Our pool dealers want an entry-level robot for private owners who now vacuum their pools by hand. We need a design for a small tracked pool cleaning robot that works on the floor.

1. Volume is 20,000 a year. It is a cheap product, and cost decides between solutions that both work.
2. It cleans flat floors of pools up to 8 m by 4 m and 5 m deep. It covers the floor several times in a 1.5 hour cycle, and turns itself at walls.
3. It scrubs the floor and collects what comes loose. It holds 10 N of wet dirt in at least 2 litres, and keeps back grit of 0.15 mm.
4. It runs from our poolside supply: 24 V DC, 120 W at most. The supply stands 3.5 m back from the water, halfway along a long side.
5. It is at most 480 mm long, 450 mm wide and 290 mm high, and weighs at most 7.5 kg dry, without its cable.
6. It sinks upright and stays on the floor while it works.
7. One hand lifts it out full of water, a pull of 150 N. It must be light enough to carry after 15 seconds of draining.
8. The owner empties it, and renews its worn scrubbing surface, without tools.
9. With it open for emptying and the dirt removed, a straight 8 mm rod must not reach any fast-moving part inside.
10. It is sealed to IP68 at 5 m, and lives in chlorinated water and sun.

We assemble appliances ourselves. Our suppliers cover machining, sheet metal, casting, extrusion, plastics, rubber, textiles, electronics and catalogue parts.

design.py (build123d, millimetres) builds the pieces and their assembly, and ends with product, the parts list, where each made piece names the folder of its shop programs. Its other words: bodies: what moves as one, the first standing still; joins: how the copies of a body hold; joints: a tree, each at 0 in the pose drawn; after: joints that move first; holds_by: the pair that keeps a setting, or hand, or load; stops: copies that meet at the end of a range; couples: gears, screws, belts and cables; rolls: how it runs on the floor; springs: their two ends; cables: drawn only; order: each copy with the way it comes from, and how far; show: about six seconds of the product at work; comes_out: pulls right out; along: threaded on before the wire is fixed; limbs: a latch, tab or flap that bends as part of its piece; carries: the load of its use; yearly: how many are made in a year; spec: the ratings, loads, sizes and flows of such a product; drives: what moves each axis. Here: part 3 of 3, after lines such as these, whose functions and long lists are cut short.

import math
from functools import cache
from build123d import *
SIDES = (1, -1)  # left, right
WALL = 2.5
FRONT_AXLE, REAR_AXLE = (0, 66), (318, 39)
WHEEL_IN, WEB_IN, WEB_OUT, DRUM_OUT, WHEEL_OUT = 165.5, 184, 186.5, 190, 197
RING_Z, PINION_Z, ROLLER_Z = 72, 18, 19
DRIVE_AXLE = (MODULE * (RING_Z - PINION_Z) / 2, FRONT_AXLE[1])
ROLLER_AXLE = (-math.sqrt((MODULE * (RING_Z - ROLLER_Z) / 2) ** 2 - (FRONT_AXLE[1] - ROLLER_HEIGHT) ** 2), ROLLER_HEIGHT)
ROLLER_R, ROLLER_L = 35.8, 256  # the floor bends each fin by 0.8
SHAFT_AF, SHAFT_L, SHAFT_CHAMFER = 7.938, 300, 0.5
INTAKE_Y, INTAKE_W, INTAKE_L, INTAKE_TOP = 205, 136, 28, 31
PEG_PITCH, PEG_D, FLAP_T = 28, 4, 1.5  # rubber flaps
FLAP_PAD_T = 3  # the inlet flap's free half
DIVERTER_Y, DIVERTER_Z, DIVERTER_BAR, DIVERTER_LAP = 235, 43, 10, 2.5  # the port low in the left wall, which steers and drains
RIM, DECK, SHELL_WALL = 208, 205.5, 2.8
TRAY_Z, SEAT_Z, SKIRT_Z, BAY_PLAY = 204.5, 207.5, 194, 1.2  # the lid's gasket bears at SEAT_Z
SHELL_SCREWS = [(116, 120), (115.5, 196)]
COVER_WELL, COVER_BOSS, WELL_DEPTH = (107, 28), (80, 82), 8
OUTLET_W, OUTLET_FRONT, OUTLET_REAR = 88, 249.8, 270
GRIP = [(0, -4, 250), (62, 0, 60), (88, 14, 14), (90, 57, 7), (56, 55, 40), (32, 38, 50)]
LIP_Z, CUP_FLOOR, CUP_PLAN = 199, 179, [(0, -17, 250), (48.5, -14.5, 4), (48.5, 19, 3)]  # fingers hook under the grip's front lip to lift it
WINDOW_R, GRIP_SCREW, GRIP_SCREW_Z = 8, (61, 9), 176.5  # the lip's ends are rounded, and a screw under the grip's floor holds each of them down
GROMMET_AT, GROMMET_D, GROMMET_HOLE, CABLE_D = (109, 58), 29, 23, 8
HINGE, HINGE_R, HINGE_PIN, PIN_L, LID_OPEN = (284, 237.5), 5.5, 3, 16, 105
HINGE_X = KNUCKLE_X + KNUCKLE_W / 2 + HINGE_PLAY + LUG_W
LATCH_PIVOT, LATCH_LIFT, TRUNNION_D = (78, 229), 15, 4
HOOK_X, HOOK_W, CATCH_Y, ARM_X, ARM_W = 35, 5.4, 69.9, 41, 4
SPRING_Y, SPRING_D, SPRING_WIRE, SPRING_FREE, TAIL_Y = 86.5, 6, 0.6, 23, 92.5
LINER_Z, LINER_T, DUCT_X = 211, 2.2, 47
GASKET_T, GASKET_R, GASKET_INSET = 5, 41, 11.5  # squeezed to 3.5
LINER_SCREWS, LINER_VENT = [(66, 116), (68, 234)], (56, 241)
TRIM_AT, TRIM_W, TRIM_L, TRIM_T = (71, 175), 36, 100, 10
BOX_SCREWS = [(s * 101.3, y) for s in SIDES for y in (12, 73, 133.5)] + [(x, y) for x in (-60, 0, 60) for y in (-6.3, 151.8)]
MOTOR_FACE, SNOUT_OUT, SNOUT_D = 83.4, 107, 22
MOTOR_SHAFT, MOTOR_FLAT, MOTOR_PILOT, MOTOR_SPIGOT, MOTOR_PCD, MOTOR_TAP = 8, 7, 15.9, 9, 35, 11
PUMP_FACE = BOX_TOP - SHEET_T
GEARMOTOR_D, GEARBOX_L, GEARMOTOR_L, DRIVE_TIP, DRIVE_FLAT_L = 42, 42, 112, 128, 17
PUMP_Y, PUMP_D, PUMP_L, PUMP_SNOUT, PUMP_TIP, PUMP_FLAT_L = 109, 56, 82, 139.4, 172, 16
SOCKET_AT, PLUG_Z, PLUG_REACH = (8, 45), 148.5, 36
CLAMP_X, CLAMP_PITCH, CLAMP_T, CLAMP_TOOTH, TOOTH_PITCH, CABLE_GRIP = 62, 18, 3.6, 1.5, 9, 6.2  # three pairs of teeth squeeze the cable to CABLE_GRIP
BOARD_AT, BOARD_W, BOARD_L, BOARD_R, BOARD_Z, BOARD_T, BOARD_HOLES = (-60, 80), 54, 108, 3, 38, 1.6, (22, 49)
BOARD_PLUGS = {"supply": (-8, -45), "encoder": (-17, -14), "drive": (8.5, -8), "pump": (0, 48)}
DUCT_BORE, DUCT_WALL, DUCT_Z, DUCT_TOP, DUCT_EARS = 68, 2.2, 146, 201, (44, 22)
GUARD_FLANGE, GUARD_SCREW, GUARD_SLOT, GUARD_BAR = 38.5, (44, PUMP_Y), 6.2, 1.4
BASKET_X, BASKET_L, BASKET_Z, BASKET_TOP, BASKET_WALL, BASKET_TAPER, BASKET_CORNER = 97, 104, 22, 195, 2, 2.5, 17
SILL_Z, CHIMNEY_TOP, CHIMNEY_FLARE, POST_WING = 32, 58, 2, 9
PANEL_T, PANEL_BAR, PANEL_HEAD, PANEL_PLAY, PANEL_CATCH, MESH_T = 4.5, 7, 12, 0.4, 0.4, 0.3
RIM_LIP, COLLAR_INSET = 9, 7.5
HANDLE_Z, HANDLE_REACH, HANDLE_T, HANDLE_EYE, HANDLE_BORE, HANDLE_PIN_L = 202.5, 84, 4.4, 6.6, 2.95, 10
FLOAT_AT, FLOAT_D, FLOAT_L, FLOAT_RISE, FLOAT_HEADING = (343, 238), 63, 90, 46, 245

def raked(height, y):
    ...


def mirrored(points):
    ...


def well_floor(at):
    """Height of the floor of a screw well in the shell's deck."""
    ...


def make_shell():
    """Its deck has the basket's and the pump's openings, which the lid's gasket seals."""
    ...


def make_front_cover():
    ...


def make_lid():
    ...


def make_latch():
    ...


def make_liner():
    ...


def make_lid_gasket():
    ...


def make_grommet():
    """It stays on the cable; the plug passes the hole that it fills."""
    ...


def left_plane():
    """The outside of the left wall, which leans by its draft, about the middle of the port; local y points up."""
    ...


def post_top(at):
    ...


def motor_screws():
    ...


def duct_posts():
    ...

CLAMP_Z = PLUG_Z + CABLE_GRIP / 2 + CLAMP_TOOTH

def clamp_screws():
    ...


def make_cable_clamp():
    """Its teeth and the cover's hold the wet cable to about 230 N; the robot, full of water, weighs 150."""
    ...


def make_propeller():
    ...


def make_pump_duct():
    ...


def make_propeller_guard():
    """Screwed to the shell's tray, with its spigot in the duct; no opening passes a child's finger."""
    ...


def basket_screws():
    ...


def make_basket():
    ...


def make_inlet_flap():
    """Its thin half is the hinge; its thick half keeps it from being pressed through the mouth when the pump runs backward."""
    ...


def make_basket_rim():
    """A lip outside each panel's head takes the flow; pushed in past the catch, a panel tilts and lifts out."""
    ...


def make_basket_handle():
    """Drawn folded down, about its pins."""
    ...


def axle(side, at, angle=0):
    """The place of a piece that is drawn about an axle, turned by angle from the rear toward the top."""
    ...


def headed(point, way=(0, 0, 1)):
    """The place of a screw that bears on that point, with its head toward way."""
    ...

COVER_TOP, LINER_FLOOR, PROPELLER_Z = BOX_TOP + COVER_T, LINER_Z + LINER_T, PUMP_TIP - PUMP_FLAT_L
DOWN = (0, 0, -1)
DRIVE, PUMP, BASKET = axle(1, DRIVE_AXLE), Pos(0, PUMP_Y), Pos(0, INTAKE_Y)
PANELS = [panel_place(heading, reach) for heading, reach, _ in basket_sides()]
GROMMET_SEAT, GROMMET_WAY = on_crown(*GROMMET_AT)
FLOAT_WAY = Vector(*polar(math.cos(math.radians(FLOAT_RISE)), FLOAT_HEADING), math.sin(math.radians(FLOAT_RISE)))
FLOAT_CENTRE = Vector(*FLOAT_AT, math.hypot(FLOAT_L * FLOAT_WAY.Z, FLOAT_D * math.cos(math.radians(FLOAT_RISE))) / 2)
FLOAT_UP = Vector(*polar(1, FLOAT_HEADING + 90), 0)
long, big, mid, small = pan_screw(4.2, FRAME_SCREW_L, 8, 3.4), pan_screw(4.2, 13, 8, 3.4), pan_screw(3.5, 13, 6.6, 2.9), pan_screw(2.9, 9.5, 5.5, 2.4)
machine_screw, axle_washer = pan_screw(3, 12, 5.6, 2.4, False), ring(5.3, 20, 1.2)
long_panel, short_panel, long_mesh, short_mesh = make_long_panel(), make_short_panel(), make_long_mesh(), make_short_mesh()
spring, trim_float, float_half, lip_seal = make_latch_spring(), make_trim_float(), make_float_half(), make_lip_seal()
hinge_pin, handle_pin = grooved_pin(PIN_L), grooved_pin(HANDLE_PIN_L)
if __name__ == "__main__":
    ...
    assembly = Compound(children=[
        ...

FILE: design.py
        Pos(CLAMP_X, SOCKET_AT[1], CLAMP_Z) * make_cable_clamp(),  # Cable clamp-1
        *[headed((*at, CLAMP_Z + CLAMP_T)) * big for at in clamp_screws()],  # Clamp screw
        PUMP * Pos(0, 0, PROPELLER_Z) * make_propeller(),  # Propeller-1
        PUMP * Pos(0, 0, PUMP_TIP + 2.5) * machine_screw,  # Propeller screw, thread lock-1
        PUMP * make_pump_duct(),  # Pump duct-1
        *[headed((*at, DUCT_Z + 2.6)) * mid for at in duct_posts()],  # Duct screw
        PUMP * make_propeller_guard(),  # Propeller guard-1
        *[headed((*at, SEAT_Z - 0.3)) * small for at in mirrored([GUARD_SCREW])],  # Guard screw
        Location() * make_shell(),  # Shell-1
        *[headed((*at, well_floor(at))) * big for at in mirrored(SHELL_SCREWS)],  # Shell screw
        Location() * make_front_cover(),  # Front cover-1
        *[headed(at, DOWN) * big for at in [(*p, post_top(p)) for p in mirrored([COVER_WELL])] + [(*p, raked(DECK, p[1]) - 1.8) for p in mirrored([COVER_BOSS])] + [(*p, GRIP_SCREW_Z - WALL) for p in mirrored([GRIP_SCREW])]],  # Front cover screw
        headed(GROMMET_SEAT, GROMMET_WAY) * make_grommet(),  # Grommet-1
        Location() * make_lid(),  # Lid-1
        Location() * make_liner(),  # Lid liner-1
        Pos(0, 0, LINER_Z - GASKET_T) * make_lid_gasket(),  # Lid gasket-1
        *[headed((*at, LINER_Z), DOWN) * small for at in mirrored(LINER_SCREWS)],  # Liner screw
        *[axle(s, HINGE) * Pos(0, 0, HINGE_X + 0.06) * hinge_pin for s in SIDES],  # Hinge pin
        Location() * make_latch(),  # Latch-1
        *[Pos(s * ARM_X, SPRING_Y, LINER_FLOOR) * spring for s in SIDES],  # Latch spring
        *[Pos(s * TRIM_AT[0], TRIM_AT[1], LINER_FLOOR) * trim_float for s in SIDES],  # Trim float
        BASKET * make_basket(),  # Basket-1
        BASKET * Pos(0, 0, CHIMNEY_TOP) * make_inlet_flap(),  # Inlet flap-1
        *[place * long_panel for place in PANELS[::2]],  # Long filter panel
        *[place * short_panel for place in PANELS[1::2]],  # Short filter panel
        *[place * Pos(0, 0, PANEL_T - MESH_T) * long_mesh for place in PANELS[::2]],  # Long filter mesh
        *[place * Pos(0, 0, PANEL_T - MESH_T) * short_mesh for place in PANELS[1::2]],  # Short filter mesh
        BASKET * make_basket_rim(),  # Basket rim-1
        *[BASKET * Pos(*at, BASKET_TOP + WALL) * small for at in basket_screws()],  # Rim screw
        BASKET * Pos(0, 0, HANDLE_Z) * make_basket_handle(),  # Basket handle-1
        *[headed((0, INTAKE_Y + s * (BASKET_L / 2 - COLLAR_INSET + 0.1), HANDLE_Z), (0, s, 0)) * handle_pin for s in SIDES],  # Handle pin
        *[Plane(FLOAT_CENTRE, x_dir=FLOAT_WAY, z_dir=FLOAT_UP * s).location * float_half for s in SIDES],  # Cable float half
    ])


def made(name, material, finish, **more):
    return {name: {"folder": name.lower().replace(" ", "_"), "material": material, "finish": finish, **more}}


def bought(name, what, material, finish, **more):
    return {name: {"bought": what, "material": material, "finish": finish, **more}}


def screws(what, *names):
    return {name: {"bought": what, "material": "stainless steel 316", "finish": "stainless steel"} for name in names}


def copies(name, *numbers):
    return [f"{name}-{k}" for k in (numbers if len(numbers) > 1 else range(1, numbers[0] + 1))]


def hinge(name, at, axis=(1, 0, 0), on="frame", **more):
    return {"name": name, "type": "hinge", "on": on, "moves": name, "at": list(at), "axis": list(axis), **more}


def put(names, way=(0, 0, 1), travel=40, **more):
    return {"put": [names] if isinstance(names, str) else names, "from": list(way), "travel": travel, **more}


def first(name):
    return {"put": [name]}


def cable(d, finish, *points):
    """Each point is a place, a direction and, if it isn't the frame, a body."""
    return {"d": d, "finish": finish, "through": [[(*body, "frame")[0], list(at), list(way)] for at, way, *body in points]}


def plug_at(name, dx=0, dy=0):
    return (BOARD_AT[0] + BOARD_PLUGS[name][0] + dx, BOARD_AT[1] + BOARD_PLUGS[name][1] + dy, BOARD_Z + BOARD_T)


def thread(male, d, pitch, start, end, at=(0, 0)):
    return {"male": male, "d": d, "pitch": pitch, "from": [*at, start], "to": [*at, end]}


NAVY, WHITE, DARK, GREY, BLACK = (f"{colour} plastic" for colour in ("#1c3470", "#f2f2f5", "#3a3d43", "#bfc2c6", "#17181a"))
GEARMOTOR = "planetary gear motor 42 mm, 24 V, 20 W, 140 rpm, 0.9 N m, 36 to 1, with Hall encoder, suppression capacitors, two ball bearings and a hard-chromed, polished stainless shaft"
PUMP_MOTOR = "brushed DC motor 56 mm, 24 V, 60 W, 2800 rpm, 0.2 N m, with suppression capacitors, two ball bearings and a hard-chromed, polished stainless shaft"
SOCKET = "sealed panel socket M16 with a flat, 2 poles, keyed, 30 V, 10 A, IP68, with its nut"
WASHER = "large or penny washer M5, 20 x 1.2, stainless"
FACE_THREADS = [thread(False, 3, 0.5, 0, -MOTOR_TAP, at) for at in motor_screws()]
LEFT, RIGHT, UP, REAR = (1, 0, 0), (-1, 0, 0), (0, 0, 1), (0, 1, 0)
OUTWARD = {1: LEFT, 2: RIGHT}
MOTOR_REAR = MOTOR_FACE - GEARMOTOR_L - 3
BASKET_COPIES = ["Basket-1", "Inlet flap-1", "Basket rim-1", *copies("Rim screw", 4), *[f"{size} filter {part}-{k}" for size in ("Long", "Short") for part in ("panel", "mesh") for k in (1, 2)]]

product = {
    "name": "Tracked pool cleaning robot",
    "yearly": 20000,
    "pieces": {
        **made("Chassis", "PP-GF30", DARK), **made("Left side frame", "PP-GF30", "#4a4e56 plastic"), **made("Right side frame", "PP-GF30", "#4a4e56 plastic"),
        **made("Shell", "ASA", NAVY), **made("Front cover", "ASA", WHITE), **made("Lid", "ASA", WHITE), **made("Lid liner", "ASA", WHITE),
        **made("Latch", "acetal (POM)", WHITE),
        **made("Latch spring", "stainless steel 316", "stainless steel"),
        **made("Diverter", "rubber EPDM", "black rubber"), **made("Trim weight", "stainless steel 316", "stainless steel"), **made("Cable clamp", "PP-GF30", BLACK),
        **made("Trim float", "foam", "white"), **made("Grommet", "rubber EPDM", "black rubber"), **made("Cable float half", "PP", "#27508f plastic"),
        **made("Track", "TPU", GREY), **made("Front wheel", "acetal (POM)", WHITE), **made("Rear wheel", "acetal (POM)", WHITE),
        **made("Front wheel cap", "ASA", WHITE), **made("Rear wheel cap", "ASA", WHITE),
        **made("Drive pinion", "acetal (POM)", WHITE), **made("Roller gear", "acetal (POM)", WHITE),
        **made("Cross shaft", "stainless steel 316", "stainless steel"), **made("Roller tube", "PVC", GREY), **made("Roller hub", "acetal (POM)", "#d5d7da plastic"),
        **made("Brush mat", "TPE", "#a9abab plastic"), **made("Lid gasket", "foam", "dark grey"),  # open cells, self-adhesive
        **made("Motor box", "PP-GF30", BLACK), **made("Motor box cover", "PP-GF30", BLACK), **made("Control board", "FR4", "green"),
        **made("Gearmotor bracket", "aluminium 5052-H32", "aluminium"), **made("Pump plate", "aluminium 5052-H32", "aluminium"),
        **made("Propeller", "PP-GF30", BLACK), **made("Pump duct", "PP", BLACK), **made("Propeller guard", "PP", BLACK),
        **made("Basket", "PP", BLACK), **made("Basket rim", "PP", WHITE), **made("Basket handle", "acetal (POM)", WHITE), **made("Inlet flap", "rubber EPDM", "black rubber"),
        **made("Long filter panel", "PP-GF30", BLACK), **made("Short filter panel", "PP-GF30", BLACK),
        **made("Long filter mesh", "fabric", "white"), **made("Short filter mesh", "fabric", "white"),  # woven polyester, 110 micron
        **bought("Gearmotor", GEARMOTOR, "steel and zinc", "steel", grams=650, threads=FACE_THREADS),
        **bought("Gearmotor shaft", GEARMOTOR, "stainless steel 316", "stainless steel", grams=21),
        **bought("Pump motor", PUMP_MOTOR, "zinc steel", "grey zinc steel", grams=900, threads=FACE_THREADS),
        **bought("Pump motor shaft", PUMP_MOTOR, "stainless steel 316", "stainless steel", grams=24, threads=[thread(False, 3, 0.5, PUMP_TIP - PUMP_FACE, PUMP_TIP - PUMP_FACE - MOTOR_TAP)]),
        **bought("Lip seal", "rotary shaft seal 8 x 16 x 7, pressure type for 5 bar, nbr, stainless spring, packed with grease", "rubber", "black rubber", grams=2.2),
        **bought("Cover O-ring", "O-ring 200 x 3.5, EPDM 70", "rubber EPDM", "black rubber", grams=7),
        **bought("Bush", "flanged plain bush 14 x 16 x 12, flange 22, plastic", "filled pa6 with solid lubricant", "dark grey plastic", grams=1.08),
        **bought("Power socket", SOCKET, "pa6", BLACK, grams=9, threads=[thread(True, 16, 1, 0, -11), thread(True, 16, 1, 4, 15)]),
        **bought("Socket nut", SOCKET, "pa6", BLACK, grams=1, threads=[thread(False, 16, 1, 0, 4)]),
        **bought("Socket seal", "flat gasket 16 x 22 x 1.5, EPDM", "rubber EPDM", "black rubber", grams=0.3),
        **bought("Power plug", "angled cable plug M16, 2 poles, keyed, 30 V, 10 A, IP68, moulded onto its cable", "pa6", BLACK, grams=18, threads=[thread(False, 16, 1, 5, 15)]),
        **bought("Desiccant bag", "silica gel bag 10 g", "paper", "#c9a877", grams=11),
        **bought("Axle washer", WASHER, "stainless steel 316", "stainless steel", grams=2.8), **bought("Weight washer", WASHER, "stainless steel 316", "stainless steel", grams=2.8),
        **bought("Hinge pin", "grooved pin 3 x 16, round head, stainless, ISO 8746", "stainless steel 316", "stainless steel", grams=1.05),
        **bought("Handle pin", "grooved pin 3 x 10, round head, stainless, ISO 8746", "stainless steel 316", "stainless steel", grams=0.7),
        **screws("TAPPING 4.2x19", "Frame screw"),
        **screws("TAPPING 4.2x13", "Axle screw", "Foot screw", "Clamp screw", "Weight screw", "Shell screw", "Front cover screw"),
        **screws("TAPPING 3.5x13", "Cover screw", "Duct screw", "Bracket screw", "Plate screw"),
        **screws("TAPPING 2.9x9.5", "Board screw", "Liner screw", "Rim screw", "Guard screw"),
        **screws("ISO7045 M3x12", "Motor screw, thread lock", "Propeller screw, thread lock"),
    },
    "bodies": {
        "frame": ["Chassis-1"],
        "left wheel": ["Front wheel-1", "Front wheel cap-1"], "right wheel": ["Front wheel-2", "Front wheel cap-2"],
        "left rear wheel": ["Rear wheel-1", "Rear wheel cap-1"], "right rear wheel": ["Rear wheel-2", "Rear wheel cap-2"],
        "drive": ["Gearmotor shaft-1", "Drive pinion-1"],
        "roller": ["Cross shaft-1", "Roller tube-1", *copies("Roller hub", 2), *copies("Roller gear", 2), *copies("Brush mat", 2)],
        "pump": ["Pump motor shaft-1", "Propeller-1", "Propeller screw, thread lock-1"],
        "lid": ["Lid-1", "Lid liner-1", "Lid gasket-1", *copies("Liner screw", 4), *copies("Trim float", 2), *copies("Latch spring", 2)],
        "latch": ["Latch-1"], "basket": BASKET_COPIES, "basket handle": ["Basket handle-1", *copies("Handle pin", 2)], "cable float": copies("Cable float half", 2),
    },
    "joins": [
        *[[f"{end} wheel cap-{k}", f"{end} wheel-{k}", "snap"] for end in ("Front", "Rear") for k in (1, 2)],
        ["Bush-1", "Left side frame-1", "press"], ["Bush-2", "Right side frame-1", "press"], ["Bush-3", "Left side frame-1", "press"],  # sold oversize, and shut in by their gears
        ["Diverter-1", "Chassis-1", "snap"], ["Inlet flap-1", "Basket-1", "snap"], ["Grommet-1", "Front cover-1", "snap"],
        *[[name, "Motor box-1", "press"] for name in copies("Lip seal", 1, 2)], *[[name, "Motor box cover-1", "press"] for name in copies("Lip seal", 3, 4)],
        *[[name, "Roller tube-1", "snap"] for name in copies("Brush mat", 2)], ["Lid gasket-1", "Lid liner-1", "glue"],
        *[[name, "Basket handle-1", "press"] for name in copies("Handle pin", 2)], *[[name, "Shell-1", "press"] for name in copies("Hinge pin", 2)], ["Desiccant bag-1", "Motor box-1", "rests"],
        *[[f"{size} filter panel-{k}", f"{size} filter mesh-{k}", "overmould"] for size in ("Long", "Short") for k in (1, 2)],
        ["Cable float half-1", "Cable float half-2", "weld"],  # by ultrasound
    ],
    "joints": [
        hinge("left wheel", (WEB_IN, *FRONT_AXLE)), hinge("right wheel", (-WEB_IN, *FRONT_AXLE)),
        hinge("left rear wheel", (WEB_IN, *REAR_AXLE)), hinge("right rear wheel", (-WEB_IN, *REAR_AXLE)),
        hinge("drive", (SNOUT_OUT, *DRIVE_AXLE)), hinge("roller", (0, *ROLLER_AXLE)), hinge("pump", (0, PUMP_Y, PUMP_SNOUT), DOWN),
        hinge("lid", (0, *HINGE), RIGHT, range=[0, LID_OPEN], after={"latch": LATCH_LIFT}, holds_by="hand"),
        hinge("latch", (0, *LATCH_PIVOT), RIGHT, on="lid", range=[0, LATCH_LIFT]),
        {"name": "basket", "type": "slide", "on": "frame", "moves": "basket", "at": [0, INTAKE_Y, BASKET_Z], "axis": list(UP), "range": [0, 220], "comes_out": True, "holds_by": "hand", "after": {"latch": LATCH_LIFT, "lid": LID_OPEN}},
        hinge("basket handle", (0, INTAKE_Y, HANDLE_Z), (0, -1, 0), on="basket", range=[0, 180], after={"latch": LATCH_LIFT, "lid": LID_OPEN}, holds_by="hand"),
        hinge("cable float", FLOAT_CENTRE, FLOAT_WAY, slack=True),  # it grips the cable, and turns only as that twists
    ],
    "stops": [
        {"joint": "lid", "at": 0, "between": ["Lid-1", "Shell-1"]}, {"joint": "lid", "at": LID_OPEN, "between": ["Lid-1", "Shell-1"]},
        {"joint": "latch", "at": 0, "between": ["Latch-1", "Lid-1"]}, {"joint": "latch", "at": LATCH_LIFT, "between": ["Latch-1", "Lid liner-1"]},
        {"joint": "basket", "at": 0, "between": ["Basket-1", "Chassis-1"]},
        *[{"joint": "basket handle", "at": at, "between": ["Basket handle-1", "Basket rim-1"]} for at in (0, 180)],
    ],
    "couples": [
        {"follows": "drive", "drive": "left wheel", "ratio": RING_Z / PINION_Z, "between": ["Drive pinion-1", "Front wheel-1"]},
        {"follows": "roller", "drive": "left wheel", "ratio": RING_Z / ROLLER_Z, "between": ["Roller gear-1", "Front wheel-1"]},
        {"follows": "right wheel", "drive": "roller", "ratio": ROLLER_Z / RING_Z, "between": ["Front wheel-2", "Roller gear-2"]},
        {"follows": "left rear wheel", "drive": "left wheel", "between": ["Rear wheel-1", "Front wheel-1"], "belt": "Track-1"},
        {"follows": "right rear wheel", "drive": "right wheel", "between": ["Rear wheel-2", "Front wheel-2"], "belt": "Track-2"},
    ],

    "springs": [{"copy": f"Latch spring-{k}", "from": ["lid", [s * ARM_X, SPRING_Y, LINER_FLOOR]], "to": ["latch", [s * ARM_X, SPRING_Y, LATCH_PIVOT[1] - 2]]} for k, s in enumerate(SIDES, 1)],
    "limbs": [*[{"name": name, "of": "Diverter-1", "box": [[min(s * DIVERTER_BAR / 2, s * 50), -50, -0.1], [max(s * DIVERTER_BAR / 2, s * 50), 50, 2]],
                 "at": list(left_plane().from_local_coords((s * DIVERTER_BAR / 2, 0, FLAP_T))), "axis": list(left_plane().y_dir * -s), "range": [0, 80]} for s, name in zip(SIDES, ("rear wing", "front wing"))],
              {"name": "inlet flap", "of": "Inlet flap-1", "box": [[-INTAKE_W, -INTAKE_L, -0.1], [INTAKE_W, 6, FLAP_PAD_T + 0.5]], "at": [0, INTAKE_Y + 6, CHIMNEY_TOP + FLAP_T], "axis": list(RIGHT), "range": [0, 60]}],
    # Travel: 140 rpm / 4 gives 0.23 m/s; the roller turns 3.8 times as fast as the front wheels, so its fins run at 0.5 m/s. Pump: 13 m3/h at 0.2 N m; its jet presses the tracks down with 6 N.
    # Both tracks always run together. At a wall the controller backs off, and runs the pump backward to turn by the diverter's jet.
    "drives": [
        {"joint": "left wheel", "by": ["Gearmotor-1", "Gearmotor shaft-1"], "rated": 3, "peak": 5, "speed": 210},
        {"joint": "pump", "by": ["Pump motor-1", "Pump motor shaft-1"], "rated": 0.2, "peak": 0.4, "speed": 16800},
    ],
    "rolls": {"along": [0, -1, 0], "wheels": [["left wheel", "Front wheel-1"], ["right wheel", "Front wheel-2"], ["left rear wheel", "Rear wheel-1"], ["right rear wheel", "Rear wheel-2"]], "driven_by": "left wheel"},  # the wheels run inside the tracks, which stand on the floor
    # Rails: 24 V, 5 A from the poolside supply (a cabinet of its own, with the only button) by the blue cable, plug and socket to J1; 3.3 V, 20 mA from U2.
    # Gearmotor, 1.1 A (2 A at most): bridge U3, J2. Its Hall encoder: 3.3 V and two inputs of U1, J4.
    # Pump motor, 3.2 A (U1 ramps it up, watches its current, and eases it so that both motors together draw 4.9 A at most): bridge U4, J3. Tilt sensor U5: on the board; U1's own sensor stops it if the box grows hot. No brake, fan or stop button.
    # Supply and pump leads lie in loops, so that they are plugged in with the cover beside the box.
    # Of the blue cable's 12 m, the first 1.5 are drawn
    "cables": [
        cable(CABLE_D, "#4d8fe6 plastic", ((SOCKET_AT[0] + PLUG_REACH, SOCKET_AT[1], PLUG_Z), LEFT), ((CLAMP_X + TOOTH_PITCH + 4, SOCKET_AT[1], PLUG_Z), LEFT), ((101, 52, 178), (0, 0.25, 1)),
              (GROMMET_SEAT - GROMMET_WAY * 6, GROMMET_WAY), (GROMMET_SEAT + GROMMET_WAY * 3, GROMMET_WAY), ((152, 62, 240), (1, 0.15, -0.1)), ((240, 92, 181), (0.7, 0.45, -0.8)),
              (FLOAT_CENTRE + FLOAT_WAY * (FLOAT_L / 2), -FLOAT_WAY, "cable float"), (FLOAT_CENTRE - FLOAT_WAY * (FLOAT_L / 2), -FLOAT_WAY, "cable float"), ((425, 335, 26), (0.6, 0.75, 0.25)),
              ((520, 470, 26), (0.45, 0.9, -0.1)), ((625, 665, 6), (0.5, 0.85, 0)), ((740, 795, 5), (0.75, 0.65, 0)), ((885, 850, 5), (1, -0.2, 0))),
        *[cable(2.4, colour, ((SOCKET_AT[0], SOCKET_AT[1] + 2.5 * s, COVER_TOP - 16), DOWN), ((-6, 45 + 2.5 * s, 93), RIGHT), ((-46, 48, 98 + 2 * s), (-1, 0.4, 0)), ((-66, 80, 106 + 2 * s), REAR), ((-74, 108, 90), DOWN),
                ((-78 + 2 * s, 84, 74), (0, -1, 0)), ((-74 + 2 * s, 48, 66), (0.2, -1, -0.5)), (plug_at("supply", 2 * s), DOWN)) for s, colour in zip(SIDES, ("red", "black"))],
        *[cable(1.8, colour, ((MOTOR_REAR, DRIVE_AXLE[0] - 10, DRIVE_AXLE[1] + 6 * s), RIGHT), ((-46 - 3 * s, 52, 70 + 3 * s), REAR), (plug_at("drive", 0, -1.25 * s), DOWN)) for s, colour in zip(SIDES, ("red", "black"))],
        cable(3, "white", ((MOTOR_REAR, DRIVE_AXLE[0] + 8, DRIVE_AXLE[1]), RIGHT), ((-64, 56, 66), (-1, 0.5, 0)), (plug_at("encoder"), DOWN)),
        *[cable(2.4, colour, ((-PUMP_D / 2 - 2, PUMP_Y + 5 * s, PUMP_FACE - PUMP_L + 22), RIGHT), ((-48 - 2 * s, 88, 60), (0, -1, 0)), ((-57 - 2 * s, 58, 81), UP), ((-52 - 2 * s, 82, 97), (0, 1, 0.2)), ((-54 - 2 * s, 112, 104), REAR),
                ((-58 - 2 * s, 131, 84), DOWN), (plug_at("pump", -2 * s), DOWN)) for s, colour in zip(SIDES, ("red", "black"))],
    ],
    "order": [
        first("Chassis-1"), put("Diverter-1", LEFT, 12),
        {"group": "roller", "steps": [first("Roller tube-1"), *[put(name, LEFT, ROLLER_L + 10) for name in copies("Brush mat", 2)], put("Roller hub-1", LEFT, 20), put("Roller hub-2", RIGHT, 20), put("Cross shaft-1", LEFT, SHAFT_L)]},
        put("@roller", DOWN, 90),
        {"group": "left frame", "steps": [first("Left side frame-1"), put(["Bush-1", "Bush-3"], LEFT)]},
        {"group": "right frame", "steps": [first("Right side frame-1"), put("Bush-2", RIGHT)]},
        put("@left frame", LEFT), put(copies("Frame screw", 4), LEFT), put("@right frame", RIGHT), put(copies("Frame screw", 5, 6, 7, 8), RIGHT),
        put("Trim weight-1", UP, 160), put("Weight washer-1", UP, 160), put("Weight screw-1", UP, 160),
        {"group": "pump motor", "steps": [first("Pump plate-1"), put(["Pump motor-1", "Pump motor shaft-1"], DOWN, 70), put(copies("Motor screw, thread lock", 5, 6, 7, 8))]},
        {"group": "pump", "steps": [
            first("Motor box cover-1"), put("Socket seal-1"), put("Power socket-1"), put("Socket nut-1", DOWN, 20), put("@pump motor", DOWN, 70), put(copies("Plate screw", 4), DOWN, 16),
            put("Lip seal-3", UP, 50), put("Lip seal-4", UP, 50)]},
        {"group": "gearmotor", "steps": [first("Gearmotor bracket-1"), put(["Gearmotor-1", "Gearmotor shaft-1"], RIGHT, 50), put(copies("Motor screw, thread lock", 4), LEFT)]},
        {"group": "motor unit", "steps": [
            first("Motor box-1"), put("Desiccant bag-1", UP, 100), {"put": ["@gearmotor"], "path": [[-41, 0, 0], [0, 0, 90]]}, put(copies("Bracket screw", 2), UP, 100), put("Lip seal-1", LEFT), put("Lip seal-2", LEFT),
            put("Control board-1", UP, 100), put(copies("Board screw", 4), UP, 100), put("Cover O-ring-1"), put("@pump", UP, 100), put(copies("Cover screw", len(BOX_SCREWS))),
            put("Propeller-1"), put("Propeller screw, thread lock-1"), put("Pump duct-1", UP, 60), put(copies("Duct screw", 4), UP, 70)]},
        put("@motor unit", UP, 210), put(copies("Foot screw", 4), DOWN, 16), put("Drive pinion-1", LEFT, 90),
        *[step for k, way in OUTWARD.items() for step in (
            put(f"Roller gear-{k}", way, 70), put([f"Front wheel-{k}", f"Rear wheel-{k}"], way), put(copies("Axle washer", k, k + 2), way),
            put(copies("Axle screw", k, k + 2), way), put(f"Track-{k}", way, 50), put([f"Front wheel cap-{k}", f"Rear wheel cap-{k}"], way))],
        # The plug is led through the grommet's hole in the hood, and the grommet is then pressed in.
        put("Power plug-1", UP, 90), put("Cable clamp-1", UP, 80), put(copies("Clamp screw", 2), UP, 80),
        {"group": "hood", "steps": [first("Front cover-1"), put("Shell-1", DOWN, 80), put(copies("Front cover screw", 6), DOWN, 16)]},
        put("@hood", UP, 170), put(copies("Shell screw", 4)), put("Grommet-1", GROMMET_WAY, 15), put("Propeller guard-1"), put(copies("Guard screw", 2)),
        *[{"group": f"{size} panel {k}", "steps": [first(f"{size} filter mesh-{k}"), put(f"{size} filter panel-{k}", -PANELS[2 * k - 2 + n].z_axis.direction, 10)]} for n, size in enumerate(("Long", "Short")) for k in (1, 2)],
        {"group": "rim", "steps": [first("Basket rim-1"), put("Basket handle-1"), put("Handle pin-1", REAR, 15), put("Handle pin-2", (0, -1, 0), 15)]},
        {"group": "basket", "steps": [
            first("Basket-1"), put("Inlet flap-1", UP, 170),
            *[put(f"@{size} panel {k}", PANELS[2 * k - 2 + n].y_axis.direction, 190) for n, size in enumerate(("Long", "Short")) for k in (1, 2)],
            put("@rim"), put(copies("Rim screw", 4))]},
        put("@basket", UP, 230),
        {"group": "lid", "steps": [first("Lid liner-1"), put(copies("Latch spring", 2)), put(copies("Trim float", 2)), put("Latch-1"), put("Lid-1"), put(copies("Liner screw", 4), DOWN, 16), put("Lid gasket-1", DOWN, 16)]},
        put("@lid", UP, 60), put("Hinge pin-1", LEFT, 20), put("Hinge pin-2", RIGHT, 20),
        first("Cable float half-1") | {"from": list(FLOAT_UP), "travel": 40}, put("Cable float half-2", -FLOAT_UP),
    ],
    "show": [
        {"move": {"pump": 720, "inlet flap": 45}, "seconds": 0.4}, {"move": {"left wheel": 300, "pump": 3600}, "seconds": 1.8, "steady": True},
        {"move": {"pump": 2880, "inlet flap": 0, "front wing": 80, "rear wing": 80}, "seconds": 0.3}, {"move": {"left wheel": 0, "pump": 0}, "seconds": 1.2},
        {"move": {"latch": LATCH_LIFT, "front wing": 0, "rear wing": 0}, "seconds": 0.3}, {"move": {"lid": LID_OPEN}, "seconds": 1}, {"move": {"basket handle": 90, "latch": 0}, "seconds": 0.5}, {"move": {"basket": 190}, "seconds": 1},
    ],
    "carries": [{"on": ["Basket-1"], "newtons": 10}],  # wet dirt
    # Under water it weighs about 5 N, and its buoyancy acts 4 mm over its centre of mass.
    "spec": {"size": [402, 425, 255], "grams": 6300, "volts": 24, "watts": 120, "ip": 68, "depth_m": 5, "use": "wet, outdoor",
             "flows": [{"of": "water", "in": [0, INTAKE_Y, INTAKE_TOP - 5], "out": [0, OUTLET_FRONT + 4, 244], "open": {"inlet flap": 45}, "shut": {"inlet flap": 0}, "bore": 6}],
             "loads": [{"on": "Front cover-1", "newtons": 150, "way": [0, -0.7, 0.7], "at": [0, GRIP[0][1] + 1, LIP_Z + 1]}]},  # lifted by the grip's lip, full of water
}
